Hand-over after the visit to the mapping aircraft people.

They are a specialist maker that sells through dealers to land surveyors and farm advisers. They want a battery-powered fixed-wing mapping drone that takes off and lands vertically, because their customers work from field corners with no runway. They plan 150 a year.

One person carries it and sets it up. Taken apart, it must go into a case 1.1 m long inside. Ready to fly with payload it may weigh 8.5 kg. Dealers already stock chargers for 22.2 V packs, so it runs on that.

It carries a camera that looks from the horizon to straight down and turns at least 120° to each side. Some customers will hang their own payload there instead, up to 0.5 kg. They want 50 minutes of survey at about 20 m/s on one charge, plus take-off and landing.

With a full battery, vertical thrust must be at least 1.7 times the weight. The airframe must stand a 3 g pull-up and a touchdown at 1 m/s. It must stand on a 15° slope, with the camera at least 75 mm above level ground. Expect 0 to 40 °C, full sun and the odd shower.

Two safety points came from an accident. One movement of one hand, from outside and with everything closed, must cut power to every propeller. And a motor put back in the wrong place must not run.

Dealers will ask about €14,000, so factory cost has to stay under €6,000. The maker is a plastics and light-metal workshop. It has no laminating room, and it will spend at most €30,000 on tools for the whole airframe.

**Design reasoning**

**Vertical lift that fits a 1.1 m case**

I size everything at the 8.5 kg limit, which is 83 N. Vertical thrust must then reach 142 N.

Tilting rotors would use the same motors for lift and cruise, but every tilt joint needs a servo, and one stuck joint loses the aircraft. I take four fixed lift rotors and one pusher. The price is about 0.9 kg of lift drives that do nothing in cruise.

A tail would have to stand behind the rear lift discs, which reach 542 mm aft of the centre. That means longer booms, more surfaces and more joints to pack. I leave it out and steer with two elevons on a swept, reflexed wing. A flying wing tolerates little shift in balance, so I want the centre of gravity within 10 mm of the rotors' centre.

A wing split on the centre line gives halves of 1.15 m, too long for the case. I split it 185 mm out, where the pod's blend has become plain wing. A panel with its winglet is then 0.98 m long, and the span is 2.3 m.

The lift propellers are 15 inch, 379 mm out and 352 mm fore and aft. That leaves about 50 mm between the rear discs and the tips of the 12.5 inch pusher.

**Thrust, current and the size of the pack**

At the mass limit each rotor hovers at 21 N. Over a 0.114 m² disc that is 181 W ideal, or about 240 W at a figure of merit of 0.75. At 6,000 rpm the torque is 0.38 N·m, against a rated 0.4. That margin hangs on the assumed figure of merit, so the motor's heat in hover is to be measured. At 8,000 rpm, with a thrust coefficient of 0.08, a rotor gives 37 N and needs 0.68 N·m against a peak of 0.9.

For cruise I assume a lift-to-drag ratio of ten: 8.3 N × 21 m/s / 0.55 = 317 W, or 14.3 A. The pusher needs about 0.3 N·m at 8,000 rpm and is rated 0.5. Fifty minutes take 11.9 Ah, three minutes of hover 3 Ah and the electronics 0.5 Ah. Three 5 Ah cells in parallel hold 15 Ah and fall short. I use four, so 20 Ah and 1.8 kg.

All five motors at full thrust draw 4 × 37 + 40 = 188 A, under the pack's 200 A fuse. Peak torque takes 237 A for moments, so the fuse's time curve must be checked before release.

The pack sits 67 mm ahead of the centre between two 10 mm foam blocks. With both blocks at one end it moves 10 mm, and the balance moves 10 × 1.8 / 7 = 2.6 mm.

**A wing without laminate**

Carbon or glass skins would be lighter, but the maker cannot laminate. I form the two pod shells and four wing skins from ASA, 1.2 mm thick, on six tools. Sheet that thin buckles by itself, so routed polystyrene cores are bonded to the wing skins.

Bought carbon tubes take the bending. At 3 g, half the lift is 125 N. If the panel carries all of it, centred 426 mm out from the joint, that is 53 N·m. The 12 × 8 mm joiner has a section modulus of 136 mm³, so it sees 390 MPa. Just past the joiner's end the 10 × 7 mm spar would see about 415 MPa if the skins took nothing.

One rotor pulling alone twists the wing by 37 N × 366 mm = 13.5 N·m. Two 5 mm steel pins, 156 mm apart, hand that to the pod with 87 N each.

Skins and carbon move differently with heat. Over the 764 mm outboard of the boom, 40 K gives about 2.7 mm. There the spar is not bonded to skins or core. It slides in the tip rib, with 3 mm of room at its end.

Thirty-five designs of frames, hatches, ledges and fittings are sintered PA12. Moulds for them at even €3,000 each would cost over €100,000. Sintering also lets one piece follow the pod's curve and carry its bosses. Flat frames and decks are laser-cut plywood. The elevons are spruce, sawn from tapered stock.

The elevons are lightly loaded: full dynamic pressure on 546 × 38 mm, acting at mid-chord, gives 0.11 N·m. The servo is rated 0.5 N·m. Stalled at 0.8 N·m on an 11 mm arm it pushes 73 N, and the 2 mm rod buckles near 290 N.

**Rotors that plug in where they belong**

Folding booms would put a hinge, with its play and flexing cables, into the lift path. Mine pull off. Each 16 × 14 mm carbon boom is bonded in a slit aluminium collar, which two M3 screws pinch on a 13.95 mm spigot of the carrier in the wing. A front rotor bends the spigot's root by 37 N × 288 mm = 10.7 N·m. With its 8 mm bore that is 45 MPa. Where the wing's sleeve crosses the carrier it is about 66 MPa. Doubled for the notches that is 132 MPa, against about 160 MPa for 7075 in fatigue.

A pin in the collar runs in a keyway: 3 mm wide and long in front, 4 mm wide and short behind, always inboard. With its motor upright, a boom from another station stops at least 10 mm short. The contacts are 6 mm long, so they stay open. Upside down, a boom from the other wing would still slide home and run, so the right wing's boom connectors have their contacts turned by 45°. Each pin of a wrong boom then lies 2 × 2.6 × sin 22.5° = 2 mm beside its hole and stops on the socket's face, 6 mm short. That takes nothing from collar or carrier.

Each lift controller lies under its motor, against the web of a milled aluminium cup and in the rotor wash. A loom with two 12 AWG wires runs inside the boom. Blind-mating connectors join it at boom and wing root.

**Camera and cut-off**

The ball has direct-drive pan and tilt motors. Even 120 g turning at a 25 mm radius needs only 0.0013 N·m at 1,000°/s², and the motors are rated 0.04 and 0.025. Stops 5° beyond the ranges keep the leads from winding up.

Four damper balls of 1 N/mm carry the plate. With 0.5 kg on them it rides at 14 Hz, far below the rotors' 100 Hz.

An arming plug feeds the drives only. Its finger ring stands on top of the pod, 262 mm above the ground and clear of all five discs. The battery hatch cannot lift off while the plug is in.

**Standing in a field**

The legs are two bows of 7075 strip. The rear one is thicker (5 mm against 4), since it stands nearer the centre of gravity and carries about three quarters of the weight. It cannot go further aft without crossing the tail hatch. Bends are seven thicknesses inside, to keep the strip from cracking.

**Building and servicing it**

Frames, decks and pads are bonded into the lower shell, the ledges of the two top hatches under the upper one, and then the pod is closed. Drives, power board, autopilot and radios go in afterwards through hatches, belly or tail, and unplug again. Each wing is built on its lower skin, with looms laid before the cores. In the field the battery goes in first, because its weight steadies the pod while only one wing is on. Then come wings and booms, and the arming plug last.

**Against the brief**

- Case: met, longest piece 0.98 m.
- Mass: estimated at 7.0 kg with the camera, under 7.5 kg with 0.5 kg in its place; to be weighed.
- One person: carrying it and setting it up alone are to be tried.
- 22.2 V: met.
- Camera: met for its travel, 30° up to 90° down and ±150°. Turned far to the side and tilted down, it has a front leg in the picture. That is open: the front bow must move out of view, unless the maker can spare that part; I have still to ask.
- Payload of 0.5 kg: to be tested. At 3 g the dampers give by about 4 of their 8 mm; the balance is to be checked by weighing.
- Endurance: to be tested; 15.4 of 20 Ah by the sums above.
- Speed: not met. 20 m/s is only 20 / 18 = 1.11 times the stall speed at 7 kg, and almost the stall speed at the mass limit.
- Thrust: 148 N, 1.77 times the limit weight; to be tested.
- 3 g: to be load-tested, skins included.
- Touchdown at 1 m/s: to be tested; I estimate that the rear bow yields at 1.6 m/s, without its screw holes, which are still to be worked out.
- Slope: met when ready to fly. With the balance 10 mm aft it tips backward at about 19°. With the pack out it tips at about 12°, so the rear feet must reach 12 mm further aft.
- Camera height: met, 90 mm.
- Cut-off: one pull opens all five drives. Its force, and breaking the current under load, are to be tested.
- Misplaced motors: met only for whole booms. The keyways stop a boom from another station, and the turned contacts stop one that is put upside down in the other wing. A motor unscrewed from its cup still fits and runs in any other, so plugs and controllers need a coding for each station.
- Heat and cold: the spar has room to slide; the bonds, and the pack and drives at 0 and 40 °C, are to be tested.
- Showers: to be tested. The lift motors have only shielded bearings and varnish.
- Cost and tools: not costed. Formed skins and sintered fittings save tools, but both limits, €6,000 and €30,000, need quotes at 150 a year before release.

The weak spots are my own trades. The small wing packs well but stalls at an estimated 18 m/s at 7 kg, and at nearly 20 m/s at the mass limit, which leaves almost no room below cruise. Survey at 20 m/s and the usual 1.3 times stall speed takes (1.3 × 20 / 20)² = 1.69 times the wing area. The case leaves little for span and a deeper chord reaches under the lift discs, so booms, thrust, mass, drag and balance must then be worked out again. The balance lies an estimated 7 to 10 mm aft, which uses most of its band. On a nearly empty pack I expect thrust of only 1.6 times the weight at 7 kg, and about 1.3 times at the mass limit. The pusher's tips pass 39 mm above the ground, so it must stay off near the ground. The autopilot has still to be set to lock it until the aircraft has climbed 5 m, and again from the start of the vertical descent.

The model that follows still has the small wing. Please hold back its release until that, the motors' coding, the rear feet and the camera's view past the front bow are put right.

design.py (build123d, millimetres) builds the pieces and their assembly, and ends with product, the parts list, where each made piece names the folder of its shop programs. Its other words: bodies: what moves as one, the first standing still; joins: how the copies of a body hold; joints: a tree, each at 0 in the pose drawn; loops: pins that close a linkage; cables: drawn only; order: each copy with the way it comes from, and how far; show: about six seconds of the product at work; yearly: how many are made in a year; spec: the ratings, loads, sizes and flows of such a product; drives: what moves each axis; tools: tool points with their payload; balances: it walks, flies, swims or balances. Part 1 of 4:

FILE: design.py
"""Tailless electric VTOL survey aircraft: four lift rotors on two booms, a pusher, two elevons and a camera ball.

The airframe is drawn about its own datum: x along the left wing, y aft, z up, the origin in the wing's plane
midway between the four rotors, where the centre of gravity belongs.
"""
import functools
import math

from build123d import *


WING_HEIGHT = 198                      # the datum above the ground
GLUE, SEAM, SEAM_GAP = 0.15, 0.1, 0.4  # bond line; half the joint between two shells; gap round a hatch
PLY, COVER, PLATE_THICK = 3, 1, 2
M3_CLEAR, M3_SINK = 3.4, 6.72          # ISO 10642
CUT_FIT, SINTERED_FIT = 0.2, 0.35      # room across a seat that is left as cut by laser, or as sintered
SIDES = (1, -1)                        # left and right, or upper and lower
UP, DOWN = (Align.CENTER, Align.CENTER, Align.MIN), (Align.CENTER, Align.CENTER, Align.MAX)

# Wing: a reflexed 9 % section, swept 17.7 degrees. Sections are fair curves over control heights at CHORD_STEPS (per cent).
ROOT_X, ROOT_LE, ROOT_CHORD = 185, -116, 235
TIP_X, TIP_LE, TIP_CHORD = 1143, 190, 118
CHORD_STEPS = (0, 0, 5, 15, 30, 47, 64, 79, 90, 97, 100)
FOIL = {1: (1.1, 3.0, 4.6, 5.4, 4.8, 3.5, 1.8, 0.5, 0.1), -1: (1.1, 2.4, 3.2, 3.5, 3.4, 2.9, 2.4, 1.7, 0.6)}
SLIM = (1.1, 2.4, 3.2, 3.5, 3.4, 2.9, 2.1, 1.2, 0.4)  # the symmetric section of fins and blades
WALL = 1.2

# Pod, inside the skin: x, leading edge, trailing edge, droop of the nose, heights above the datum, depths below it.
POD_ROWS = [
    (0, -364, 274, 15, (-8, 9, 34, 54, 55, 49, 35, 24, 33), (23, 38, 56, 65, 64, 59, 44, 23, 33)),
    (16, -358, 268, 15, (-8, 10, 34, 53, 55, 49, 36, 23, 31), (23, 38, 56, 65, 64, 58, 45, 23, 31)),
    (32, -341, 231, 15, (-7, 10, 33, 51, 52, 48, 37, 21, 16), (23, 37, 54, 63, 62, 57, 47, 25, 16)),
    (48, -314, 203, 14, (-5, 12, 33, 48, 48, 45, 34, 18, 7), (22, 36, 52, 58, 58, 55, 45, 22, 6)),
    (62, -278, 185, 11, (-2, 15, 33, 43, 42, 39, 25, 11, 4), (21, 36, 49, 53, 53, 50, 35, 12, 3)),
    (75, -235, 170, 8, (-1, 14, 28, 34, 34, 29, 15, 6, 2), (16, 30, 40, 42, 42, 37, 20, 6, 2)),
    (90, -191, 154, 4, (0, 9, 20, 25, 24, 18, 9, 4, 1), (9, 16, 23, 26, 26, 20, 9, 4, 1)),
    (108, -161, 138, 2, (2, 8, 15, 17, 16, 11, 6, 3, 1), (5, 9, 13, 14, 14, 11, 6, 3, 1)),
    (132, -137, 121, 0, (3, 7, 12, 13, 12, 9, 5, 2, 1), (3, 6, 8, 9, 9, 7, 5, 3, 1))]
BLEND_END = (166, -122, 238)  # x, leading edge and chord where the blend has become the wing's section
TAIL_Y = 237
LEDGE, LEDGE_THICK = 6, 3     # under each hatch, to both sides of its seam
SEAM_LAP, SEAM_STRIP = 8, (5, 158)  # the strip behind the shells' joint: its lap on each, and from x to x
NAIL_NOTCH, NAIL_Y = (20, 7), -155
TAIL_HATCH, TAIL_HATCH_Y = (48, 88), 136  # in the belly
TAIL_HATCH_SCREWS = [(s * 20, TAIL_HATCH_Y + t * 39) for s in SIDES for t in SIDES]
NOSE_HATCH_SCREWS = [(s * x, y) for x, y in ((56, -176), (34, -308)) for s in SIDES]
LATCHES, LATCH_BASE = [(s * 21, -125) for s in SIDES], (24, 11, 1.5)
MAGNET, MAGNETS, MAGNET_Z = (8, 3), [(s * 15, 91) for s in SIDES], 37
GNSS_Y, GNSS_SEAT, SCOOP_Y = -92, (52.5, 55.7), 176
MAST, MAST_Y, MAST_Z, BELLY_ANTENNA, BELLY_ANTENNAS = 103, 109, 38, 50, [(s * 33, -165) for s in SIDES]
PITOT_D, PITOT_Z, PITOT_TIP = 3.6, -15, -400
PITOT_HUB, NIPPLE = (6, 8), (2.5, 7)
SWITCH_Y, DRAINS = -156, (-144.5, -132)  # a drain to each side of the front frame

# Frames and decks in the pod: the aft face of each frame, the top of each deck
NOSE_FRAME_Y, FRONT_FRAME_Y, MAIN_FRAME_Y, REAR_FRAME_Y, FIREWALL_Y = -310, -138, 24.1, 128, 203
NOSE_DECK_Z, TRAY_Z, REAR_DECK_Z = -32, -43, -22
TAB, TAB_X, FRAME_HOLE = 16, 20, (68, -14)
BATTERY, STRAP_PITCH = (100, 120, 76), 60  # 24 upright 21700 cells in six staggered rows, wrapped
STOP_Y, STOP, STOP_RAMP = 4, (70, 5, 30), (4, 15)  # its front face; its size; the ramp that leads the pack in
TRIM_BLOCK = (62, 10, 60)  # one to each end of the pack, or both to one end: that moves it by 10 either way
BATTERY_LEAD, LEAD_X, LEAD_Z = 6.4, 38, 24  # 6 AWG; they leave the pack to each side of the block, which lifts out between them
BATTERY_Y = (FRONT_FRAME_Y + STOP_Y) / 2
BOARD, BOARD_Y, BOARD_HOLES, STANDOFF = (128, 58, 2), 54, (72, 49), 6
SOCKET, SOCKET_PINS, SOCKET_PIN = (30, 14, 24), 14, 6.4  # the 8 mm anti-spark connector; pitch and hole of its pins
BATTERY_SOCKET_Y, ARMING_Y, MAIN_PLUG = 58, 39, 16   # both stand on the board; the length of their plugs
BATTERY_KEY, ARMING_KEY = 0, 11                      # their coding ribs, so that neither plug enters the other's socket
BOARD_TOP = REAR_DECK_Z + STANDOFF + BOARD[2]
HANDLE_WALL, HANDLE_PLAY, HANDLE_BRIM, WELL_Z = 1.5, 0.5, 3, 20  # the arming plug's handle, in a well of the battery hatch that reaches down so far
PULL_RING, PULL_RING_Z = (22, 4.5, 6), 64                        # finger hole, rim and width; it stands fore and aft, in line with the mast
OUTLET, OUTLET_PINS, OUTLET_PIN, OUTLET_PLUG = (15.6, 8.2, 9), 7.2, 4.5, 22  # XT60
OUTLET_X, OUTLET_Y, PUSHER_OUTLET = 58.5, (42, 66), (12, 77)
OUTLETS = [*((s * OUTLET_X, y, 90 * s) for y in OUTLET_Y for s in SIDES), (*PUSHER_OUTLET, 0)]  # x, y and angle
AVIONICS_PLUG, CAMERA_PLUG, WING_PLUG, PUSHER_PLUG = (-20.5, 28.8), (-48, 79), (50, 28.6), (48, 79)  # where the thin leads leave the board
AUTOPILOT_Y, AIRSPEED_AT, RADIO_Y, GIMBAL_BOX_Y = -199, (53, -203), 104, -238
AUTOPILOT, FOAM, AIRSPEED, RADIO, GIMBAL_BOX = (90, 44, 16), 3, (10, 22, 22), (40, 22, 9), (36, 14, 6)
LINK, LINK_FLANGE, LINK_FINS, LINK_FAN = (36, 70, 10), (40, 86, 2), 9, 24  # the video link hangs in the belly, its fins and fan in the open air
LINK_Y, LINK_SEAT, LINK_SCREWS, LINK_SLOT = -78, -61, (28, 78), (30, 7, -54.5)  # the slot passes its leads through the front frame
AIRSPEED_PORTS = (8, 17)
PUSHER_ESC, ESC_SINK, ESC_LUGS, ESC_SEAT = (26, 54, 9), (22, 44, 3), 63, 2  # the controller lies on the tail hatch, its heat sink in the open air
PHASE_PLUG, PHASE_AT = (20, 8, 12), 19                                       # MR60
FIREWALL, FIREWALL_FLANGE, FIREWALL_PEG = (88, 5), 11, 193
FIREWALL_VENTS, FIREWALL_VENT, LEAD_SLOT, PLATE_HOLE = 17, 12, (23, 10), 6

# Wing joint
JOINER_Y, JOINER_D, JOINER_BORE, JOINER_HALF = 14, 12, 8, 390.5
SLEEVE_D, SLEEVE_BORE, WING_SLEEVE = 14, 12.1, 205
PINS, PIN_D, PIN_HOLE = ((-82, 0), (74, -0.8)), 5, 5.1  # two pins take the wing's twist
PLUG_Y, TONGUE_Y, TONGUE_X = (-24, 36), 59, 177
PLUG, PLUG_DEPTH, SOCKET_DEPTH = (20, 8), 12, 14  # a root connector's face, and the length of its halves
BEZEL, BEZEL_RIB = 0.8, 3                         # the rubber that a blind-mating connector floats in, and its rib in the connector's groove
ROOT_RIB, POD_RIB_DEPTH, TONGUE, WING_SCREW_SEAT = 4, 35, (14, 10, 5), 4.5
TONGUE_POCKET, SLEEVE_SEAT = (15, 16, 5.1), SLEEVE_D + 0.1

# Inside the wing
RIB_X, RIB_AT = (300, 391), -5               # well inboard of the boom, and beside it; along the elevon's hinge
INNER_RIB, INNER_RIB_Y = 4, (0, 44)          # it hands the spar's moment to the joiner
ELEVON_RIB_Y = (-68, 18)                     # from the hinge
SPAR_Y, SPAR_SWEEP, SPAR_RISE = 50, 13.5, 1  # at the boom; degrees; at the tip
SPARS = ((10, 7, 294, 810), (7.9, 6, 730, 1127.5))  # outside, bore, from x, to x
SPAR_SLIDE = 3                               # room at its tip: outboard of the boom it is not bonded, since the skins grow with the heat
CORE_CHORD, CORE_CUTTER = (0.006, 0.86), 4   # the foam cores, in parts of the chord
CAMBER = 0.6  # height of the section's middle
TIP_RIB, TIP_BLOCK, TIP_SOCKET, WINGLET_SCREWS = 14, (24, 48), 8, [(y, CAMBER) for y in (210, 252)]
COMPASS, COMPASS_Y = (12, 16, 4), 231
WIRING_COVER, WIRING_AT, WIRING_SCREWS = (44, 80), (343, 64), (35, 71)
WIRE_D, LOOM_SLEEVE = 3.4, 0.3                      # 12 AWG thin-wall wire
LOOM_D, LOOM_Z = 2 * (WIRE_D + LOOM_SLEEVE), -0.6  # two of them in a sleeve, with the throttle pair in the groove between them
FRONT_LOOM, REAR_LOOM, SERVO_LEAD = ((205, -26), (345, -12)), ((205, 38), (340, 80)), ((205, -19), (345, -5))  # their runs in the inner core
COMPASS_LEAD_Y = 28

# Elevon and its servo
ELEVON_FROM, ELEVON_LENGTH, ELEVON_CHORD, ELEVON_THICK, ELEVON_TRAVEL = 581, 546, 38, (9.4, 2.2), 20
ELEVON_RIG = 5                                        # its neutral carries the reflex on, so that the wing trims itself in cruise
HINGE_GAP, HINGES, WEB = 3, (60, 116, 320, 520), 6    # a hinge to each side of the horn
HINGE_D, HINGE_PIN, HINGE_SHANK = 3, 1.2, 12
HORN_AT, HORN_PEG, HORN_R, HORN_THICK = 88, 8, 11, 2
ROD_LENGTH, ROD_D, ROD_THREAD, ROD_IN = 72, 2, 10, 4  # from eye to eye; M2; its length in each clevis
CLEVIS, CLEVIS_PIN, EYE = (6, 15, 4.4), 1.6, 1.65
SERVO_FRAME, SERVO_CENTRE = (58, 42), (-17, -12)      # from the servo arm's pivot
SERVO_SEAT, SERVO_LUGS = -5.4, [(-33.5, y) for y in (-19, 1)]
SERVO_COVER_SCREWS = [(x, y) for x in (-42, 8) for y in (-29, 5)]

# Booms and lift rotors
BOOM_X, ROTOR_Y, BOOM_D = 379, 352, 16
CARRIER_D, CARRIER_FRONT, CARRIER_REAR = 18, -64, 176
FRONT_BLEND = [(0.02, 1), (0.07, 6), (0.12, 8), (0.17, 8), (0.22, 8)]  # between its fairing and the skin: place along the section, and radius
REAR_BLEND = [(0.56, 8), (0.65, 11), (0.75, 15), (0.85, 18), (0.93, 13), (0.99, 1)]
SPIGOT_D, SPIGOT, SPIGOT_ROOT, CARRIER_BORE = 13.95, 28, 0.5, 8
CARRIER_SLOTS, CARRIER_SLOT = ((-36, -1), (76, 136)), 8
BOOM_KEYS, KEY_PIN, KEY_TIP = ((3, 7), (4, 18)), 8, 5.6     # front and rear: the collar's pin and its place; its length, and its tip from the axis
KEY_FIT, KEYWAY_FLOOR = 0.05, 5.4
BOOM_CONNECTOR, CONTACT, MATED_GAP = (11, 10), 6, 0.5       # each half; it parts as the boom is drawn off its spigot
SOCKET_TAIL, SOCKET_LUG, PLUG_FLANGE = (9, 6), 3, (13.8, 2)
COLLAR_D, COLLAR, COLLAR_NECK, COLLAR_SLEEVE = 26, 32, 23, (19, 70)  # the thin sleeve runs on over the boom
CLAMP_BORE, CLAMP_SLIT, CLAMP_CUT, PLUG_LAND = 14, 1.5, (24, 3), 7   # the cut frees the jaws from the sleeve
PINCH_R, PINCH_AT, PINCH_SEAT, PINCH_POCKET = 9.7, (8, 17.5), 4.5, (5.7, 6.4)  # the pocket holds a nut by its flats: width, and its end from the axis
CUP_D, CUP_BAND_D, CUP_BORE = 57, 59, 54
CUP_BOTTOM, CUP_WEB, CUP_BAND, CUP_TOP = -15, (-6, -3), 15, 22
PAD_WIDTH, PAD_Y, LUG_D, LUG_END, BOOM_SEAT, LUG_SCREW = 24, 38, 22, 60, 40, 51
MOTOR_PCD, VENTS, VENT_D = 25, [(s * 21, 4) for s in SIDES], 7  # four M3 on 25: the usual face of a 41 mm outrunner
SHAFT_HOLE, MOUNT_BORE, COVER_SCREWS = 10, (13, 7), [(s * 21.5, -8) for s in SIDES]
MOUNT_BUSH = (11, 5)                                        # it lines that bore, and still passes the supply plug: its own bore and length
LOOM_BAY, WEB_WINDOW, BAY_CORNER = (18, 36, 4), 14.5, 4.2   # open from below, so that the leads swing out with the controller: width, end and ceiling
LIFT_ESC, LIFT_SINK, ESC_PAD, PAD_SQUEEZE = (34, 20, 9.5), (28, 14, 1.5), (30, 16, 1), 0.2
SUPPLY_PLUG, MOTOR_PLUG, ESC_PLUG = (-9, 10.5, 7.6), (5.5, 17, 7), 8  # in the controller's face: middle, width and height; their length
COVER_THICK, COVER_FLOOR = 3, 1.5                           # the controller's cover
LIFT_MOTOR, PUSHER_MOTOR = (25, 10), (20.75, 26)            # radius of the bell, height of the stack
MOTOR_TOP, PROP_HUB, PROP_CAP, PROP_SCREWS = 24, 5, 2, 12   # two M3 at 12 and a 4 mm pilot: the usual multirotor hub
LIFT_BLADE = (127, [(5, 16), (15, 16), (33, 19), (46, 40), (62, 43), (95, 37), (135, 30), (172, 23), (190.5, 18)])  # pitch; control rows of radius and chord
PUSHER_BLADE = (203, [(4, 12), (14, 13), (32, 18), (50, 27), (72, 30), (100, 27), (128, 23), (150, 19), (159, 17)])
PUSHER_HUB_Y, PUSHER_HUB, PUSHER_ANGLE, CROSS_R, CROSS_THICK = 253, 10, 46, 23.3, 3

# Legs: the strip's section; the bends' radius, which is seven thicknesses inside; each bow's corners from the middle outward, on its centre line
FRONT_LEG, FRONT_BEND, REAR_LEG, REAR_BEND = (18, 4), 30, (20, 5), 38
FRONT_LEG_Y, FRONT_BOW, FRONT_LEG_SCREW = -191, [(58, -55), (152, -196), (180, -196)], 25
REAR_LEG_Y, REAR_BOW, REAR_LEG_SCREW = 67, [(32, -68), (75, -90), (153, -195.5), (184, -195.5)], 17
REAR_FOOT, LEG_PLATE, LEG_PLATE_Z = (50, 27), (46, 18, 6), -53

# Camera ball, about its own centre
GIMBAL_Y, GIMBAL_Z, GIMBAL_HOLE, LOOK_DOWN = -254, -78, 66, 28
BALL_R, BALL_HALF, YOKE_R, YOKE_GAP, CROWN_Z = 29.5, 19, 31, 0.6, (31, 39)
PAN_MOTOR, DAMPER, DAMPERS = (28, 15), 8, [(s * 26, t * 22) for s in SIDES for t in SIDES]
DAMPER_BALL, DAMPER_WALL, DAMPER_NECK, DAMPER_LIP = 12, 0.7, 6.5, (8, 1.5)                  # 1 N/mm each: the camera rides at 25 Hz
TILT_MOTOR, TILT_FACE, GIMBAL_PCD, ARM_SCREWS = (23, 12), 14, 14, (13, 35)
LID_R, LID_SCREW, CAMERA_HALF, CAMERA_SCREWS = 20.3, 16.5, 9.5, (10, 7.5)
TILT_BEARING, BOND_FIT, SLIP_FIT, STUB = (8, 16, 5), 0.05, 0.03, 4.8                         # a 688, bonded in the lid, that slips off its stub
WINDOW_D, WINDOW_SEAT = 22, 25.7
PAN_RANGE, TILT_RANGE, OVERRUN = 150, (-30, 90), 5  # the stops lie so far past the ranges, and keep the leads from winding up
PAN_STOP_R, TILT_STOP_R, STOP_D = 18.5, 17.5, 3

# Winglet, as control rows of a fair curve: height, leading edge, trailing edge, thickness
WINGLET_X, WINGLET_SEAT = 1146.5, 1148
WINGLET_UP = [(0, 186, 310, 6.6), (40, 212, 325, 6.4), (120, 264, 354, 6), (172, 298, 373, 5.4), (196, 314, 382, 4.4), (204, 334, 385, 3), (207, 352, 378, 2)]
WINGLET_DOWN = [(0, 186, 310, 6.6), (-18, 219, 316, 6.2), (-42, 264, 325, 5), (-52, 284, 327, 3.4), (-55, 297, 316, 2)]
WINGLET_WEBS, PLUG_HOLE = (((238, 30), (312, 160)), ((262, 30), (327, 160))), (256, 20)
KNOB_AT, KNOB, KNOB_LUG = (232, 16), (14, 6), (4, 10)  # the knob at the foot of each winglet, and the tip rib's lug that it bears on


# ---------------------------------------------------------------- the lines of pod and wing

def fair(points, t):
    """The point at t (0 to 1) on the cubic B-spline over these control points."""
    n = len(points)
    knots = [min(max((i - 3) / (n - 3), 0), 1) for i in range(n + 4)]
    k = min(max(int(t * (n - 3)), 0), n - 4)
    run = list(points[k:k + 4])
    for r in (1, 2, 3):
        for j in range(3, r - 1, -1):
            a = (t - knots[j + k]) / (knots[j + k + 4 - r] - knots[j + k])
            run[j] = tuple(p + (q - p) * a for p, q in zip(run[j - 1], run[j]))
    return run[3]


def row(x, le, te, droop, heights, side):
    """Control points of the upper or lower half of the section at x."""
    return [(x, le + (te - le) * s / 100, z + side * SEAM) for s, z in zip(CHORD_STEPS, (-droop, *(side * h for h in heights), 0))]


def foil_row(x, le, chord, side):
    return row(x, le, le + chord, 0, [h * chord / 100 for h in FOIL[side]], side)


@functools.cache
def pod(u, side):
    """The pod's section at u, which runs from the right wing root (0) to the left one (1)."""
    half = [row(*r[:4], r[4 + (side < 0)], side) for r in POD_ROWS] + [foil_row(*BLEND_END, side), foil_row(ROOT_X, ROOT_LE, ROOT_CHORD, side)]
    return [fair(column, u) for column in zip(*([[(-x, y, z) for x, y, z in r] for r in half[:0:-1]] + half))]


def wing(u, side):
    """The left wing's section at u, from the root (0) to the tip (1)."""
    return foil_row(ROOT_X + (TIP_X - ROOT_X) * u, ROOT_LE + (TIP_LE - ROOT_LE) * u, ROOT_CHORD + (TIP_CHORD - ROOT_CHORD) * u, side)


def span_part(x):
    return (x - ROOT_X) / (TIP_X - ROOT_X)


def on_chord(x, part):
    """The point of the wing's plane at x that lies at this part of the chord."""
    edge = wing(span_part(x), 1)
    return Vector(x, edge[0][1] + (edge[-1][1] - edge[0][1]) * part, 0)


def on_skin(lines, u, v, side, out):
    """A point that lies `out` outside the skin's inner face; v runs from the leading edge (0) to the trailing edge (1)."""
    at = lambda u, v: Vector(fair(lines(u, side), v))
    normal = (at(u + 1e-4, v) - at(u - 1e-4, v)).cross(at(u, v + 1e-4) - at(u, v - 1e-4)) * side
    flat = lines is wing or not 0 < u < 1
    return at(u, v) + Vector(0 if flat else normal.X, normal.Y, normal.Z).normalized() * out


def solve(rising, value):
    low, high = 0.0, 1.0
    for _ in range(30):
        low, high = ((low + high) / 2, high) if rising((low + high) / 2) < value else (low, (low + high) / 2)
    return low


def seat(lines, x, y, side, out):
    """The plane that touches the skin over or under x, y; its z points outward."""
    u = solve(lambda u: lines(u, side)[0][0], x)
    v = solve(lambda v: fair(lines(u, side), v)[1], y)
    normal = on_skin(lines, u, v, side, 1) - on_skin(lines, u, v, side, 0)
    return Plane(on_skin(lines, u, v, side, out), x_dir=Vector(0, 1, 0).cross(normal), z_dir=normal)


def curve(lines, u, side, out, first=0.0, last=1.0):
    at = lambda k: on_skin(lines, u, first + (last - first) * k / 24, side, out)
    return Edge.make_spline([at(k) for k in range(25)], [(at(k + 0.01) - at(k - 0.01)) * 50 for k in (0, 24)], parameters=list(range(25)), scale=False)


def stations(lines):
    if lines is wing:
        return [span_part(ROOT_X + 0.3 + (TIP_X - ROOT_X - 0.6) * k / 24) for k in range(25)]
    half = [k / 36 for k in (0, 0.25, 0.6, 1, 1.5, *range(2, 18))]
    return [*half, 0.5, *(1 - u for u in half[::-1])]


def closed(a, b):
    """Two curves that run the same way, joined at both ends."""
    return Wire([a, Edge.make_line(a @ 1, b @ 1), b, Edge.make_line(b @ 0, a @ 0)])


def aft_of(lines, u, side):
    """The level direction square to the trailing edge."""
    run = on_skin(lines, u + 1e-3, 1, side, 0) - on_skin(lines, u, 1, side, 0)
    return run.cross(Vector(0, 0, -1)).normalized() if lines is pod and 0 < u < 1 else Vector(0, 1, 0)


def roll_over(lines, u, side, wall):
    """The skin's outer face where it turns down round the trailing edge."""
    end, top = on_skin(lines, u, 1, side, 0), on_skin(lines, u, 1, side, wall)
    rim = end + aft_of(lines, u, side) * wall
    return Edge.make_spline([top, end + (top + rim - end * 2).normalized() * wall, rim], parameters=[0, 1, 2])


@functools.cache
def half_shell(lines, side, wall):
    """The upper or lower skin."""
    sections = []
    for u in stations(lines):
        inner, outer, turn = curve(lines, u, side, 0), curve(lines, u, side, wall), roll_over(lines, u, side, wall)
        sections.append(Wire([outer, turn, Edge.make_line(turn @ 1, inner @ 1), inner, Edge.make_line(inner @ 0, outer @ 0)]))
    return Solid.make_loft(sections)


@functools.cache
def room(lines, out=-GLUE, first=0.015, last=0.94):
    """What the two skins enclose, less the bond line: ribs, frames and pads are cut to it."""
    places = stations(pod) if lines is pod else [k / 24 for k in range(25)]
    return Solid.make_loft([closed(*(curve(lines, u, side, out, first, last) for side in SIDES)) for u in places])


@functools.cache
def lining(thick, side=1):
    """A layer on the inside of the pod's upper or lower skin."""
    return Solid.make_loft([closed(*(curve(pod, u, side, out, 0.06, 0.87) for out in (-GLUE, -GLUE - thick))) for u in stations(pod)[8:-8]])


def cut_across(lines, plane):
    """The room's outline in this plane, laid flat."""
    return plane.to_local_coords(room(lines).intersect(plane * Face.make_rect(3000, 3000)).faces()[0])


def frame_plane(y):
    return Plane.XZ.offset(-y)


def opening(y, width, length, corner=2.5):
    """An opening on the centre line, in plan."""
    with BuildSketch() as plan:
        with Locations((0, y)):
            RectangleRounded(width, length, corner)
    return plan.sketch


def hatch_outline(name, grow=0.0):
    """The seam round the "nose", "battery" or "tail" hatch, in plan."""
    if name == "tail":
        return opening(TAIL_HATCH_Y, *(size + 2 * grow for size in TAIL_HATCH), 8 + grow)
    front, corners, side, back, radii = {
        "nose": (-338, ((34, -323), (66, -161)), (58, -245), -155, (30, 24)),
        "battery": (-134, ((73, -119), (72, 105)), (74, -10), 100, (10, 10))}[name]
    across = lambda p: (-p[0], p[1])
    with BuildSketch() as outline:
        with BuildLine():
            ThreePointArc(across(corners[0]), (0, front), corners[0])
            ThreePointArc(corners[0], side, corners[1])
            ThreePointArc(corners[1], (0, back), across(corners[1]))
            ThreePointArc(across(corners[1]), across(side), across(corners[0]))
        make_face()
        fillet(outline.vertices().filter_by_position(Axis.Y, corners[0][1] - 1, corners[0][1] + 1), radii[0])
        fillet(outline.vertices().filter_by_position(Axis.Y, corners[1][1] - 0.1, corners[1][1] + 0.1), radii[1])
        if grow:
            offset(amount=grow)
    return outline.sketch


def scoop_hole():
    return opening(SCOOP_Y + 13, 16, 18, 4)


def datum_on(start, end):
    """A frame at start whose x runs to end."""
    run = (end - start).normalized()
    return Location(Plane(start, x_dir=run, z_dir=run.cross(Vector(0, 0, 1).cross(run))))


def on_spar(x):
    return Vector(x, SPAR_Y + (x - BOOM_X) * math.tan(math.radians(SPAR_SWEEP)), SPAR_RISE * (x - BOOM_X) / (TIP_X - BOOM_X))


HINGE = datum_on(on_chord(ELEVON_FROM, 1), on_chord(TIP_X, 1)) * Pos(0, -ELEVON_CHORD)  # x along the elevon's hinge, y aft
FLAP = HINGE * Rot(ELEVON_RIG, 0, 0)
SERVO = HINGE * Pos(HORN_AT, -ROD_LENGTH)  # the servo arm's pivot
WIRING = Location(seat(wing, *WIRING_AT, 1, -0.2))
TAIL = Location(seat(pod, 0, TAIL_HATCH_Y, -1, -ESC_SEAT)) * Rot(0, 180, 0)  # the pusher controller's seat; its z points inward
BELLY_SLOTS = {"front legs": (FRONT_LEG_Y, 116, FRONT_LEG[0] + 1), "rear legs": (REAR_LEG_Y, REAR_FOOT[0] + 1, REAR_FOOT[1] + 1),
               "video link": (LINK_Y, LINK_FLANGE[0] + 1, LINK_FLANGE[1] + 1, 3.5)}
HANDLE = tuple(size + SINTERED_FIT + 2 * HANDLE_WALL for size in SOCKET[:2])
TOP_HOLES = [(0, MAST_Y, 9.5), *((s * TONGUE_X, TONGUE_Y, 7) for s in SIDES)]
BELLY_HOLES = [(0, GIMBAL_Y, GIMBAL_HOLE), (0, SWITCH_Y, 8.2), *((x, y, 9.5) for x, y in BELLY_ANTENNAS), *((0, y, 4) for y in (*DRAINS, FIREWALL_PEG))]


# ---------------------------------------------------------------- pod skin

def pod_shell(side, openings, holes):
    with BuildPart() as shell:
        add(half_shell(pod, side, WALL))
        for outline in openings:
            extrude(outline, 80, both=True, mode=Mode.SUBTRACT)
        for x, y, d in holes:
            with Locations((x, y)):
                Cylinder(d / 2, 160, mode=Mode.SUBTRACT)
        with Locations((0, TAIL_Y)):  # open round the pusher's bell, where the cooling air leaves
            Box(120, 60, 120, align=(Align.CENTER, Align.MIN, Align.CENTER), mode=Mode.SUBTRACT)
        with Locations((0, PITOT_TIP, PITOT_Z)):
            Cylinder(2, NOSE_FRAME_Y - PITOT_TIP, rotation=(90, 0, 0), mode=Mode.SUBTRACT)
    return shell.part


def make_upper_shell():
    return pod_shell(1, [hatch_outline("nose"), hatch_outline("battery"), scoop_hole()], TOP_HOLES)


def make_lower_shell():
    return pod_shell(-1, [hatch_outline("tail"), *(opening(*slot) for slot in BELLY_SLOTS.values())], BELLY_HOLES)


def seam_section(u):
    """The seam strip's section: round the inside of the leading edge, one lap up each shell."""
    def inward(v, side, depth):
        normal = on_skin(pod, u, v, side, 1) - on_skin(pod, u, v, side, 0)
        return on_skin(pod, u, v, side, 0) - Vector(0, normal.Y, normal.Z) * depth / (1 - normal.X ** 2)

    edge, along = inward(0, 1, 0), (on_skin(pod, u + 1e-3, 0, 1, 0) - on_skin(pod, u, 0, 1, 0)).normalized()
    laps = {side: solve(lambda v: (on_skin(pod, u, v, side, 0) - edge).cross(along).length, SEAM_LAP) for side in SIDES}
    back = [inward(laps[side] * k / 6, side, GLUE) for side, steps in ((1, range(6, 0, -1)), (-1, range(1, 7))) for k in steps]
    corners = [back[-1], *(inward(laps[side], side, GLUE + WALL) for side in (-1, 1)), back[0]]
    return Wire([Edge.make_spline(back, parameters=[*range(6), *range(7, 13)]), *(Edge.make_line(a, b) for a, b in zip(corners, corners[1:]))])


@functools.cache
def make_left_seam_strip():
    """Bonded into the lower shell, it locates the upper one and laps their joint. Their trailing edges meet as a wedge, in a fillet of adhesive."""
    first, last = (solve(lambda u: pod(u, 1)[0][0], x) for x in SEAM_STRIP)
    with BuildPart() as strip:
        add(Solid.make_loft([seam_section(first + (last - first) * k / 20) for k in range(21)]))
    return strip.part


def make_right_seam_strip():
    return mirror(make_left_seam_strip(), Plane.YZ)


def make_nose_hatch():
    with BuildPart() as hatch:
        add(half_shell(pod, 1, WALL))
        extrude(hatch_outline("nose", -SEAM_GAP), 80, both=True, mode=Mode.INTERSECT)
        with Locations(*(seat(pod, *at, 1, 0) for at in NOSE_HATCH_SCREWS)):
            Cylinder(2.9 / 2, 8, mode=Mode.SUBTRACT)
        extrude(opening(NAIL_Y, NAIL_NOTCH[0], 2 * NAIL_NOTCH[1], 6), 80, mode=Mode.SUBTRACT)
    return hatch.part


def make_battery_hatch():
    with BuildPart() as hatch:
        add(half_shell(pod, 1, WALL))
        extrude(hatch_outline("battery", -SEAM_GAP), 80, both=True, mode=Mode.INTERSECT)
        with BuildSketch(*(seat(pod, *at, 1, WALL + GLUE) for at in LATCHES)):  # flat seats for the latches
            SlotOverall(*LATCH_BASE[:2])
        extrude(amount=-WALL + 0.1)
        with Locations(*(seat(pod, *at, 1, 0) for at in LATCHES)):
            Cylinder(M3_CLEAR / 2, 8, mode=Mode.SUBTRACT)
        with Locations((0, GNSS_Y, GNSS_SEAT[0])):  # level seat for the satellite antenna
            Cylinder(14, GNSS_SEAT[1] - GNSS_SEAT[0], align=UP)
            Hole(8.4 / 2)
        with Locations(*((*at, MAGNET_Z + 0.1) for at in MAGNETS)):
            Cylinder(MAGNET[0] / 2 + 1.3, 5.1, align=UP)
            Cylinder((MAGNET[0] + SINTERED_FIT) / 2, MAGNET[1] - 0.1, align=UP, mode=Mode.SUBTRACT)
        with BuildPart():  # the well that leads the arming plug down to its socket
            with BuildSketch(Plane.XY.offset(WELL_Z)):
                add(handle_outline(HANDLE_PLAY + WALL))
            extrude(amount=40)
            add(room(pod, WALL / 2), mode=Mode.INTERSECT)
        extrude(handle_outline(HANDLE_PLAY), 80, mode=Mode.SUBTRACT)
    return hatch.part


def handle_outline(grow=0.0):
    return opening(ARMING_Y, *(size + 2 * grow for size in HANDLE), 2.5 + grow)


def make_arming_handle():
    """Potted over the arming plug. Its brim sheds rain over the hatch's well, and one finger pulls it from above."""
    (hole, rim, width), plug_top = PULL_RING, BOARD_TOP + SOCKET[2] + MAIN_PLUG
    with BuildPart() as handle:
        with BuildSketch(Plane.XY.offset(plug_top - MAIN_PLUG + 2)):
            add(handle_outline())
        extrude(amount=50)
        chamfer(handle.faces().sort_by(Axis.Z)[0].edges(), 0.8)
        with BuildPart():
            extrude(handle_outline(HANDLE_BRIM), PULL_RING_Z)
            add(room(pod, WALL + HANDLE_PLAY), mode=Mode.SUBTRACT)
        add(room(pod, 2 * WALL + HANDLE_PLAY), mode=Mode.INTERSECT)
        extrude(handle_outline(-HANDLE_WALL), plug_top, mode=Mode.SUBTRACT)  # the plug stops on this shoulder, its wire loop above it
        extrude(handle_outline(-HANDLE_WALL - 0.8), PULL_RING_Z - hole / 2 - 9, mode=Mode.SUBTRACT)
        with BuildPart() as eye:
            with BuildSketch(Plane.YZ):
                with Locations((ARMING_Y, PULL_RING_Z)):
                    Circle(hole / 2 + rim)
                    Rectangle(SOCKET[1], hole / 2 + 7, align=(Align.CENTER, Align.MAX))
                    Circle(hole / 2, mode=Mode.SUBTRACT)
            extrude(amount=width / 2, both=True)
            fillet(eye.edges().filter_by(GeomType.CIRCLE), 1.5)
    return handle.part


def make_tail_hatch():
    """Carries the pusher's controller, whose heat sink stands in its window."""
    with BuildPart() as hatch:
        with BuildSketch(Plane(TAIL)):
            RectangleRounded(PUSHER_ESC[0] + 2, PUSHER_ESC[1] + 2, 3)
            SlotCenterToCenter(ESC_LUGS, 7, rotation=90)
        extrude(amount=-ESC_SEAT - WALL)
        add(room(pod, WALL / 2), mode=Mode.INTERSECT)
        add(half_shell(pod, -1, WALL))
        extrude(hatch_outline("tail", -SEAM_GAP), 80, both=True, mode=Mode.INTERSECT)
        with Locations(TAIL):
            Box(ESC_SINK[0] + 0.6, ESC_SINK[1] + 0.6, 12, mode=Mode.SUBTRACT)
            with GridLocations(0, ESC_LUGS, 1, 2):
                Cylinder(3.2, 5, align=UP)
                Cylinder(1.7 / 2, 12, align=UP, mode=Mode.SUBTRACT)
        with Locations(*(seat(pod, *at, -1, 0) for at in TAIL_HATCH_SCREWS)):
            Cylinder(2.9 / 2, 8, mode=Mode.SUBTRACT)
    return hatch.part


def ledge(name, *ears, side=1):
    """The strip that is bonded inside the shell and carries a hatch."""
    with BuildPart() as strip:
        with BuildSketch() as plan:
            add(hatch_outline(name, LEDGE))
            add(hatch_outline(name, -LEDGE), mode=Mode.SUBTRACT)
            for x, y, radius in ears:
                with Locations((x, y)):
                    Circle(radius)
        extrude(plan.sketch, 80, both=True)
        add(lining(LEDGE_THICK, side), mode=Mode.INTERSECT)
    return strip.part


def screwed_ledge(name, screws, *ears, side=1):
    with BuildPart() as frame:
        add(ledge(name, *((*at, 6) for at in screws), *ears, side=side))
        with Locations(*(seat(pod, *at, side, -1) for at in screws)):
            Cylinder(3.8, 5.5, align=DOWN)
            Cylinder(3.5 / 2, 14, mode=Mode.SUBTRACT)
    return frame.part


def make_nose_ledge():
    with BuildPart() as frame:
        add(screwed_ledge("nose", NOSE_HATCH_SCREWS, (0, NAIL_Y - 4, 11)))
        with BuildSketch(seat(pod, 0, NAIL_Y - NAIL_NOTCH[1] + 1, 1, -LEDGE_THICK / 2)):  # a dip lets a finger nail under the hatch
            SlotOverall(NAIL_NOTCH[0] - 4, 10)
        extrude(amount=LEDGE_THICK, mode=Mode.SUBTRACT)
    return frame.part


def make_tail_ledge():
    return screwed_ledge("tail", TAIL_HATCH_SCREWS, side=-1)


def make_battery_ledge():
    with BuildPart() as frame:
        add(ledge("battery", *((*at, 6) for at in LATCHES), *((*at, MAGNET[0] / 2 + 3.5) for at in MAGNETS), (0, MAST_Y, 9)))
        with Locations(*(seat(pod, *at, 1, -1) for at in LATCHES)):
            Cylinder(4.3, 5.5, align=DOWN)
            Cylinder(4 / 2, 14, mode=Mode.SUBTRACT)
        with Locations(*((*at, MAGNET_Z + 2.5) for at in MAGNETS)):
            Cylinder(MAGNET[0] / 2 + 3.2, MAGNET[1] + 4, align=DOWN)
        with Locations(*((*at, MAGNET_Z - 0.1) for at in MAGNETS)):
            Cylinder(MAGNET[0] / 2 + 1.8, 8, align=UP, mode=Mode.SUBTRACT)
            Cylinder((MAGNET[0] + SINTERED_FIT) / 2, MAGNET[1] - 0.1, align=DOWN, mode=Mode.SUBTRACT)
        with Locations((0, MAST_Y, MAST_Z)):
            Cylinder(6.5, 6, align=DOWN)
            Cylinder(4.8, 6, align=UP, mode=Mode.SUBTRACT)
            Hole(6.5 / 2)
    return frame.part


def make_link_frame():
    """Bonded round the belly's opening; the video link's flange is screwed to it from outside."""
    with BuildPart() as frame:
        with BuildSketch(Plane.XY.offset(LINK_SEAT + 2.5)):
            add(opening(LINK_Y, *(size + 1 + 2 * LEDGE for size in LINK_FLANGE[:2]), LEDGE))
        extrude(amount=-10)
        add(room(pod), mode=Mode.INTERSECT)
        with BuildSketch(Plane.XY.offset(LINK_SEAT)):
            add(opening(*BELLY_SLOTS["video link"]))
        extrude(amount=-10, mode=Mode.SUBTRACT)
        with Locations((0, LINK_Y, LINK_SEAT)), GridLocations(*LINK_SCREWS, 2, 2):
            Cylinder(3.8, 5.5, align=UP)
            Hole(3.5 / 2)
        extrude(opening(LINK_Y, LINK[0] + 1, LINK[1] + 1, 3.5), -80, mode=Mode.SUBTRACT)
    return frame.part


def make_air_scoop():
    """Leads air to the firewall's vents and through the pusher's motor."""
    with BuildPart() as scoop:
        with BuildSketch(Plane.XY.offset(29)):
            with Locations((0, SCOOP_Y)):
                Ellipse(12.5, 46)
                Ellipse(11, 40, mode=Mode.SUBTRACT)
                Rectangle(20, 50, align=Align.MIN, mode=Mode.INTERSECT)
        revolve(axis=Axis((0, 0, 29), (0, 1, 0)))
        add(room(pod, WALL + GLUE), mode=Mode.SUBTRACT)
    return scoop.part


# ---------------------------------------------------------------- wing skin

def elevon_notch():
    """What the skins give up to the elevon, in plan."""
    with BuildSketch() as notch:
        with Locations(HINGE * Pos(-1.5, -HINGE_GAP / 2)):
            Rectangle(ELEVON_LENGTH + 3, 70, align=Align.MIN)
        fillet(notch.vertices(), 1.6)
    return notch.sketch


def skin_opening(side):
    """The wiring cover's opening in the upper skin, or the servo cover's in the lower one, in plan."""
    place, size = (Pos(*WIRING_AT), WIRING_COVER) if side > 0 else (SERVO * Pos(*SERVO_CENTRE), SERVO_FRAME)
    with BuildSketch() as plan:
        with Locations(place):
            RectangleRounded(size[0] + 2 * SEAM_GAP, size[1] + 2 * SEAM_GAP, 3 + SEAM_GAP)
    return plan.sketch


def lug_notch():
    """Where the tip rib's lug rises through the upper skin, in plan."""
    with BuildSketch() as notch:
        with Locations((TIP_X, KNOB_AT[0])):
            RectangleRounded(2 * KNOB_LUG[0] + 1.4, KNOB_LUG[1] + 1.4, 1.6)
    return notch.sketch


@functools.cache
def blend_section(side, out, v, radius):
    """Across the boom's fairing at v: a round in each corner between it and the skin, `out` outside their inner faces."""
    ridge, radius, sunk = CARRIER_D / 2 + GLUE + out, radius + WALL - out, 0.1
    skin = lambda dx: on_skin(wing, span_part(BOOM_X + dx), v, side, out)
    at = lambda dx, z: Vector(BOOM_X + dx, skin(0).Y + (skin(1).Y - skin(0).Y) * dx, side * z)
    rounds = []
    for hand in SIDES:
        height = abs(skin(hand * ridge).Z) - sunk + radius
        turn = math.acos(height / (ridge - sunk + radius))
        rounds.append(Edge.make_three_point_arc(*(at(hand * (height * math.tan(turn) - radius * math.sin(a)), height - radius * math.cos(a)) for a in (0, turn / 2, turn))))
    left, right = rounds
    feet = [right @ 0, *(edge @ 0 - Vector(0, 0, side * 0.4) for edge in (right, left)), left @ 0]
    return Wire([left, Edge.make_line(left @ 1, right @ 1), right, *(Edge.make_line(a, b) for a, b in zip(feet, feet[1:]))])


def fairing_blends(side, out):
    """The upper skin hides the fairing's middle; under the wing it stands out all along."""
    runs = (FRONT_BLEND, REAR_BLEND) if side > 0 else ([*FRONT_BLEND, *((v, FRONT_BLEND[-1][1]) for v in (0.3, 0.38, 0.47)), *REAR_BLEND],)
    return [Solid.make_loft([blend_section(side, out, *station) for station in run]) for run in runs]


def wing_skin(side):
    """A skin of the left wing, with the fairing over the boom carrier blended into it."""
    inside, length = CARRIER_D / 2 + GLUE, CARRIER_REAR - CARRIER_FRONT - 1
    axis = Pos(BOOM_X, (CARRIER_FRONT + CARRIER_REAR) / 2) * Rot(90, 0, 0)
    with BuildPart() as fairing:
        with Locations(axis):
            Cylinder(inside + WALL, length)
        split(bisect_by=Plane.XY.offset(side * 2 * SEAM), keep=Keep.TOP if side > 0 else Keep.BOTTOM)
        add(room(wing, WALL / 2, 0.002, 0.998), mode=Mode.SUBTRACT)
    with BuildPart() as skin:
        add(half_shell(wing, side, WALL))
        add(fairing.part)
        add(fairing_blends(side, WALL))
        with Locations(axis):
            Cylinder(inside, length + 2, mode=Mode.SUBTRACT)
        add(fairing_blends(side, 0), mode=Mode.SUBTRACT)
        for outline in (elevon_notch(), skin_opening(side), lug_notch())[:3 if side > 0 else 2]:
            extrude(outline, 30, both=True, mode=Mode.SUBTRACT)
    return skin.part


def make_left_upper_skin():
    return wing_skin(1)


def make_left_lower_skin():
    return wing_skin(-1)


def make_right_upper_skin():
    return mirror(wing_skin(1), Plane.YZ)


def make_right_lower_skin():
    return mirror(wing_skin(-1), Plane.YZ)


# ---------------------------------------------------------------- inside the pod

def tab_slots(z):
    with BuildSketch() as slots:
        with Locations(*((s * TAB_X, z - PLY / 2) for s in SIDES)):
            Rectangle(TAB + CUT_FIT, PLY + CUT_FIT)
    return slots.sketch


def open_frame(y, half_width, top):
    """A frame's outline, open at the top under the battery hatch."""
    with BuildSketch() as outline:
        add(cut_across(pod, frame_plane(y)))
        Rectangle(2 * half_width, 160, mode=Mode.INTERSECT)
        with Locations((0, top + 30)):
            RectangleRounded(170, 60, 5, mode=Mode.SUBTRACT)
        add(tab_slots(TRAY_Z), mode=Mode.SUBTRACT)
        with Locations(*((s * FRAME_HOLE[0], FRAME_HOLE[1]) for s in SIDES)):
            Circle(9, mode=Mode.SUBTRACT)
    return outline.sketch


def make_nose_frame():
    """Stands in the chin and carries the pitot tube in a sleeve."""
    with BuildPart() as frame:
        with BuildSketch(frame_plane(NOSE_FRAME_Y)):
            with Locations((0, PITOT_Z - 18)):
                RectangleRounded(44, 50, 6)
        extrude(amount=4)
        with Locations(frame_plane(NOSE_FRAME_Y)), Locations((0, PITOT_Z)):
            Cylinder(3.5, 16, align=UP)
            Hole((PITOT_D + SINTERED_FIT) / 2)
        add(room(pod), mode=Mode.INTERSECT)
    return frame.part


def make_front_frame():
    with BuildPart() as frame:
        with BuildSketch():
            add(open_frame(FRONT_FRAME_Y - PLY, 104, 14))
            with Locations((26, -11), (-26, -11)):
                RectangleRounded(38, 28, 8, mode=Mode.SUBTRACT)
            with Locations((0, LINK_SLOT[2])):
                SlotOverall(*LINK_SLOT[:2], mode=Mode.SUBTRACT)
        extrude(amount=PLY)
    return frame.part


def make_main_frame():
    """The web behind the joiner, from one wing root to the other."""
    with BuildPart() as frame:
        with BuildSketch():
            add(open_frame(MAIN_FRAME_Y, ROOT_X - POD_RIB_DEPTH - 2, 8))
            add(tab_slots(REAR_DECK_Z), mode=Mode.SUBTRACT)
            with Locations((26, -12), (-26, -12)):
                SlotOverall(38, 10, mode=Mode.SUBTRACT)
        extrude(amount=PLY)
    return frame.part


def make_rear_frame():
    with BuildPart() as frame:
        with BuildSketch():
            add(cut_across(pod, frame_plane(REAR_FRAME_Y)))
            Rectangle(150, 120, mode=Mode.INTERSECT)
            with Locations((0, REAR_DECK_Z - PLY - 0.1)):
                Rectangle(72, 10, align=(Align.CENTER, Align.MIN), mode=Mode.SUBTRACT)
                RectangleRounded(72, 42, 4, align=(Align.CENTER, Align.MIN), mode=Mode.SUBTRACT)
                Rectangle(TAIL_HATCH[0] + 2 * LEDGE + 2, 60, mode=Mode.SUBTRACT)  # it bridges the tail hatch
        extrude(amount=PLY)
    return frame.part


def make_firewall():
    """A web with a flange that is bonded to both shells; its peg in the belly sets the thrust line."""
    width, web = FIREWALL
    with BuildPart() as wall:
        with Locations((0, FIREWALL_Y, 0)):
            Box(width, web + FIREWALL_FLANGE, 90, align=(Align.CENTER, Align.MAX, Align.CENTER))
        add(room(pod), mode=Mode.INTERSECT)
        with BuildSketch(frame_plane(FIREWALL_Y - web)):
            add(cut_across(pod, frame_plane(FIREWALL_Y - web)))
            Rectangle(width, 90, mode=Mode.INTERSECT)
            offset(amount=-WALL)
        extrude(amount=FIREWALL_FLANGE, mode=Mode.SUBTRACT)
        extrude(scoop_hole(), 50, mode=Mode.SUBTRACT)
        with Locations(seat(pod, 0, FIREWALL_PEG, -1, 0).origin):
            Cylinder(3.6 / 2, 2 * WALL)
        with BuildSketch(frame_plane(FIREWALL_Y)):
            Circle(FIREWALL_VENT / 2)
            with PolarLocations(FIREWALL_VENTS, 3, 0, 270):
                Circle(FIREWALL_VENT / 2)
            with Locations((0, -FIREWALL_VENTS - 1)):  # passes the motor's plug
                RectangleRounded(*LEAD_SLOT, 3)
            with PolarLocations(CROSS_R, 4, 45):
                Circle(3.5 / 2)
        extrude(amount=web, mode=Mode.SUBTRACT)
    return wall.part

def make_cross_mount():
    with BuildPart() as cross:
        with BuildSketch():
            Circle(11)
            with PolarLocations(0, 2, 45, 180):
                SlotCenterToCenter(2 * CROSS_R, 6)
            with PolarLocations(MOTOR_PCD / 2, 4, 45):
                Circle(5.5)
            Circle(5, mode=Mode.SUBTRACT)
            with PolarLocations(CROSS_R, 4, 45):
                Circle(2.7 / 2, mode=Mode.SUBTRACT)
        extrude(amount=CROSS_THICK)
        with Locations(Plane.XY.reverse()), PolarLocations(MOTOR_PCD / 2, 4, 45):
            CounterSinkHole(M3_CLEAR / 2, M3_SINK / 2, counter_sink_angle=90)
    return cross.part


def make_nose_deck():
    with BuildPart() as deck:
        with BuildSketch():
            add(cut_across(pod, Plane.XY.offset(NOSE_DECK_Z - PLY)))
            with Locations((0, FRONT_FRAME_Y - PLY - 0.1)):
                Rectangle(200, 159, align=(Align.CENTER, Align.MAX), mode=Mode.INTERSECT)
            with Locations((0, GIMBAL_Y)):
                Circle(PAN_STOP_R + 5.5, mode=Mode.SUBTRACT)
                with Locations(*DAMPERS):
                    Circle(DAMPER_NECK / 2, mode=Mode.SUBTRACT)
            with Locations(*BELLY_ANTENNAS):
                Circle(6.5 / 2, mode=Mode.SUBTRACT)
            with Locations((0, BELLY_ANTENNAS[0][1] - 1)):
                SlotOverall(36, 12, mode=Mode.SUBTRACT)
            with Locations((0, -161)), GridLocations(112, 0, 2, 1):
                RectangleRounded(20, 26, 8, mode=Mode.SUBTRACT)
        extrude(amount=PLY)
    return deck.part


def make_battery_tray():
    front, back = FRONT_FRAME_Y + 0.1, MAIN_FRAME_Y - PLY - 0.1
    with BuildPart() as tray:
        with BuildSketch():
            with Locations((0, (front + back) / 2)):
                Rectangle(BATTERY[0], back - front)
                with GridLocations(2 * TAB_X, 0, 2, 1):
                    Rectangle(TAB, back - front + 2 * PLY)
            with Locations((0, BATTERY_Y)), GridLocations(42, 50, 2, 2):
                RectangleRounded(28, 36, 8, mode=Mode.SUBTRACT)
            add(tab_slots(STOP_Y + PLY), mode=Mode.SUBTRACT)
        extrude(amount=PLY)
    return tray.part


def make_battery_stop():
    """Its ramp catches a pack that comes down past the sleeve too far aft."""
    (width, thick, height), (run, rise) = STOP, STOP_RAMP
    with BuildPart() as stop:
        with BuildSketch(Plane.YZ):
            Polygon((0, 0), (thick + 8, 0), (thick + 8, 1.5), (thick, 5), (thick, height), (run, height), (0, height - rise), align=None)
        extrude(amount=width / 2, both=True)
        with Locations((0, PLY / 2, 0)), GridLocations(2 * TAB_X, 0, 2, 1):
            Box(TAB - 0.2, PLY - 0.2, PLY, align=DOWN)
    return stop.part


def make_trim_block():
    width, thick, height = TRIM_BLOCK
    with BuildPart() as block:
        with BuildSketch():
            RectangleRounded(width, height, 4)
        extrude(amount=thick)
    return block.part


def make_rear_deck():
    front = MAIN_FRAME_Y + 0.1
    edge = [(62, front), (62, 88), (44, 108), (35.8, 116), (35.8, REAR_FRAME_Y)]
    with BuildPart() as deck:
        with BuildSketch():
            Polygon(*edge, *((-x, y) for x, y in edge[::-1]), align=None)
            with Locations((0, front)), GridLocations(2 * TAB_X, 0, 2, 1):
                Rectangle(TAB, 2 * PLY)
            with Locations((0, BOARD_Y)), GridLocations(*BOARD_HOLES, 2, 2):
                Circle(3.2 / 2, mode=Mode.SUBTRACT)
        extrude(amount=PLY)
    return deck.part


def make_front_leg_pad():
    """Closes the belly's slot, and carries the front bow in a channel."""
    floor, top, width = FRONT_BOW[0][1] + FRONT_LEG[1] / 2, NOSE_DECK_Z - PLY - 0.1, FRONT_LEG[0]
    with BuildPart() as pad:
        with Locations((0, FRONT_LEG_Y, top)):
            Box(126, width + 10, 40, align=DOWN)
        add(room(pod), mode=Mode.INTERSECT)
        with Locations((0, FRONT_LEG_Y, floor)):
            Box(130, width + 0.6, 20, align=DOWN, mode=Mode.SUBTRACT)
        with BuildSketch(Plane.XY.offset(top)):
            with Locations((0, FRONT_LEG_Y)):
                RectangleRounded(2 * FRONT_LEG_SCREW - 12, width + 5, 3)
                with GridLocations(2 * FRONT_LEG_SCREW + 34, 0, 2, 1):
                    RectangleRounded(22, width + 5, 3)
        extrude(amount=floor + 7 - top, mode=Mode.SUBTRACT)
        with Locations((0, FRONT_LEG_Y, floor)), GridLocations(2 * FRONT_LEG_SCREW, 0, 2, 1):
            Hole(5 / 2)
    return pad.part


def make_rear_leg_pad():
    """Bonded to belly, deck and main frame. Its foot passes through the belly and holds the rear bow in a channel."""
    floor, top = REAR_BOW[0][1] + REAR_LEG[1] / 2, REAR_DECK_Z - PLY - 0.1
    front, back, width = MAIN_FRAME_Y + GLUE, REAR_LEG_Y + REAR_FOOT[1] / 2 + 4, REAR_FOOT[0] + 12
    with BuildPart() as pad:
        with Locations((0, (front + back) / 2, top)):
            Box(width + 24, back - front, 40, align=DOWN)
        with BuildPart(mode=Mode.SUBTRACT):  # leaves a flange to each side
            with Locations((0, (front + back) / 2, top)), GridLocations(width + 20, 0, 2, 1):
                Box(20, back - front + 2, 80)
            add(Pos(0, 0, 2) * room(pod), mode=Mode.INTERSECT)
        add(room(pod), mode=Mode.INTERSECT)
        with BuildSketch(Plane.XY.offset(floor - 4)):
            add(opening(REAR_LEG_Y, *REAR_FOOT, 2))
        extrude(amount=20)
        with Locations((0, REAR_LEG_Y, floor)):
            Box(width, REAR_LEG[0] + 0.5, 10, align=DOWN, mode=Mode.SUBTRACT)
        with BuildSketch(Plane.XY.offset(LEG_PLATE_Z)):
            add(opening(REAR_LEG_Y, *(size + 0.5 for size in LEG_PLATE[:2]), 2))
        extrude(amount=40, mode=Mode.SUBTRACT)
        with BuildSketch(Plane.XY.offset(LEG_PLATE_Z + LEG_PLATE[2] + 2)):
            add(opening(REAR_LEG_Y, width - 5, REAR_FOOT[1] + 3))
        extrude(amount=40, mode=Mode.SUBTRACT)
        with BuildSketch(Plane.XY.offset(LEG_PLATE_Z + 1)):
            with Locations((0, front + 13)), GridLocations(width / 2 - 1, 0, 2, 1):
                RectangleRounded(width / 2 - 4, 21, 2.5)
        extrude(amount=40, mode=Mode.SUBTRACT)
        with Locations((0, REAR_LEG_Y, floor)), GridLocations(2 * REAR_LEG_SCREW, 0, 2, 1):
            Hole(4.5 / 2)
    return pad.part


def make_leg_plate():
    """Lies inside the rear pad, which the leg screws clamp between it and the bow."""
    with BuildPart() as plate:
        with BuildSketch():
            RectangleRounded(*LEG_PLATE[:2], 3)
            with GridLocations(2 * REAR_LEG_SCREW, 0, 2, 1):
                Circle(4 / 2, mode=Mode.SUBTRACT)
        extrude(amount=LEG_PLATE[2])
    return plate.part


def bow_corners(half):
    return [*((-x, z) for x, z in half[::-1]), *half]


def bow(half, section, bend, screw):
    """A pair of legs with out-turned feet, bent from one strip."""
    with BuildPart() as legs:
        with BuildLine(Plane.XZ) as path:
            FilletPolyline(*bow_corners(half), radius=bend)
        with BuildSketch(Plane.YZ.offset(-half[-1][0])):
            with Locations((0, half[-1][1])):
                Rectangle(*section)
        sweep(path=path.line)
        with GridLocations(2 * screw, 0, 2, 1):
            Cylinder(4.5 / 2, 100, align=DOWN, mode=Mode.SUBTRACT)
    return legs.part


def make_front_legs():
    return bow(FRONT_BOW, FRONT_LEG, FRONT_BEND, FRONT_LEG_SCREW)


def make_rear_legs():
    return bow(REAR_BOW, REAR_LEG, REAR_BEND, REAR_LEG_SCREW)


def make_power_board():
    with BuildPart() as board:
        with BuildSketch():
            RectangleRounded(*BOARD[:2], 3)
            with GridLocations(*BOARD_HOLES, 2, 2):
                Circle(3.2 / 2, mode=Mode.SUBTRACT)
            with Locations((0, -BOARD_Y)):
                with Locations((0, BATTERY_SOCKET_Y), (0, ARMING_Y)), GridLocations(SOCKET_PINS, 0, 2, 1):
                    Circle(SOCKET_PIN / 2, mode=Mode.SUBTRACT)
                with Locations(*(Location((x, y), angle) for x, y, angle in OUTLETS)), GridLocations(OUTLET_PINS, 0, 2, 1):
                    Circle(OUTLET_PIN / 2, mode=Mode.SUBTRACT)
        extrude(amount=BOARD[2])
    return board.part


# ---------------------------------------------------------------- wing joint and ribs

def tube_notch(at, height, width, is_open=True):
    """A seat for a tube, open toward the lower skin where the wing is too thin to close it."""
    with BuildSketch() as notch:
        with Locations(at):
            SlotOverall(width, height) if width > height else Circle(height / 2)
            if is_open:
                Rectangle(0.7 * width, 15, align=(Align.CENTER, Align.MAX))
    return notch.sketch


def root_rib(lines, way, depth, bezel=0.0):
    """The rib on one side of the wing joint, with its seats for sleeve, pins and connectors."""
    face, (front, rear) = Plane.YZ.offset(ROOT_X), (y for y, _ in PINS)
    with BuildPart() as rib:
        with BuildSketch(face):
            with Locations((-10, 0)):
                Rectangle(204, 40)
        extrude(amount=way * ROOT_RIB)
        with BuildSketch(face):
            for y, width in ((front, 14), (PLUG_Y[0], PLUG[0] + 6), ((JOINER_Y - 11 + rear + 6) / 2, rear + 17 - JOINER_Y)):
                with Locations((y, 0)):
                    Rectangle(width, 40)
        extrude(amount=way * depth)
        add(room(lines), mode=Mode.INTERSECT)
        with BuildSketch(face):
            add(tube_notch((JOINER_Y, 0), SLEEVE_SEAT, SLEEVE_SEAT))
            with Locations(*((y, 0) for y in PLUG_Y)):
                Rectangle(*(size + 2 * bezel + SINTERED_FIT for size in PLUG))
            with Locations(*PINS):
                Circle(PIN_HOLE / 2)
        extrude(amount=way * depth, mode=Mode.SUBTRACT)
        with Locations(face), Locations(*PINS):
            Cone(PIN_HOLE / 2, PIN_HOLE / 2 + 0.5, 0.5, rotation=(90 + 90 * way, 0, 0), align=DOWN, mode=Mode.SUBTRACT)
    return rib.part


@functools.cache
def make_left_pod_rib():
    with BuildPart() as rib:
        add(root_rib(pod, -1, POD_RIB_DEPTH, BEZEL))
        with BuildSketch(Plane.YZ.offset(ROOT_X)):  # pocket for the wing's tongue
            with Locations((TONGUE_Y, 0)):
                SlotOverall(*TONGUE_POCKET[1:])
        extrude(amount=-TONGUE_POCKET[0], mode=Mode.SUBTRACT)
        with Locations((TONGUE_X, TONGUE_Y, WING_SCREW_SEAT)):
            Cylinder(3.3, 6, align=UP, mode=Mode.SUBTRACT)
            Cylinder(M3_CLEAR / 2, 3, align=DOWN, mode=Mode.SUBTRACT)
    return rib.part


def make_right_pod_rib():
    return mirror(make_left_pod_rib(), Plane.YZ)


@functools.cache
def make_left_root_rib():
    with BuildPart() as rib:
        add(root_rib(wing, 1, PLUG_DEPTH))
        with Locations((ROOT_X - TONGUE[0] / 2, TONGUE_Y, 0)):
            Box(*TONGUE)
        chamfer(rib.faces().sort_by(Axis.X)[0].edges(), 1)
        with Locations((TONGUE_X, TONGUE_Y, 0)):
            Hole(4 / 2)
    return rib.part


def make_right_root_rib():
    return mirror(make_left_root_rib(), Plane.YZ)


RIB_PLANES = [*(Plane.YZ.offset(x) for x in RIB_X), Plane(HINGE * Location(Plane.YZ.offset(RIB_AT)))]


def wing_rib(number, start, end, slots, thick=PLY, sleeve=False):
    """A rib in its own plane, from start aft to end, with its seat on the spar and slots (middle, length, height) for cables."""
    plane = RIB_PLANES[number]
    spar = Axis(on_spar(BOOM_X), on_spar(TIP_X) - on_spar(BOOM_X))
    crossing = plane.offset(thick / 2).intersect(spar)
    size, slant = SPARS[0][0], math.radians(plane.z_dir.get_angle(spar.direction))
    with BuildPart() as rib:
        with BuildSketch():
            add(cut_across(wing, plane.offset(thick)))
            with Locations((end, 0)):
                Rectangle(end - start, 40, align=(Align.MAX, Align.CENTER), mode=Mode.INTERSECT)
            width = round(size / math.cos(slant) + thick * math.tan(slant) + CUT_FIT, 1)
            add(tube_notch(tuple(plane.to_local_coords(crossing))[:2], size + CUT_FIT, width, is_open=not sleeve), mode=Mode.SUBTRACT)
            if sleeve:
                add(tube_notch((JOINER_Y, 0), SLEEVE_D + CUT_FIT, SLEEVE_D + CUT_FIT), mode=Mode.SUBTRACT)
            for middle, length, height in slots:
                with Locations((middle, CAMBER)):
                    SlotOverall(length, height, mode=Mode.SUBTRACT)
        extrude(amount=thick)
    return rib.part


WEB_FRONT = -HINGE_GAP / 2 - WEB


def make_inner_rib():
    return wing_rib(0, *INNER_RIB_Y, [], INNER_RIB, sleeve=True)


def make_boom_rib():
    """Outboard of the boom; it is also the joiner's end stop."""
    return wing_rib(1, -60, 138, [(-11, 24, 7), (80, 20, 6)])


def make_elevon_rib():
    return wing_rib(2, *ELEVON_RIB_Y, [(-28, 22, 5)])


WEB_PLANE = Plane(HINGE * Location(frame_plane(-HINGE_GAP / 2)))
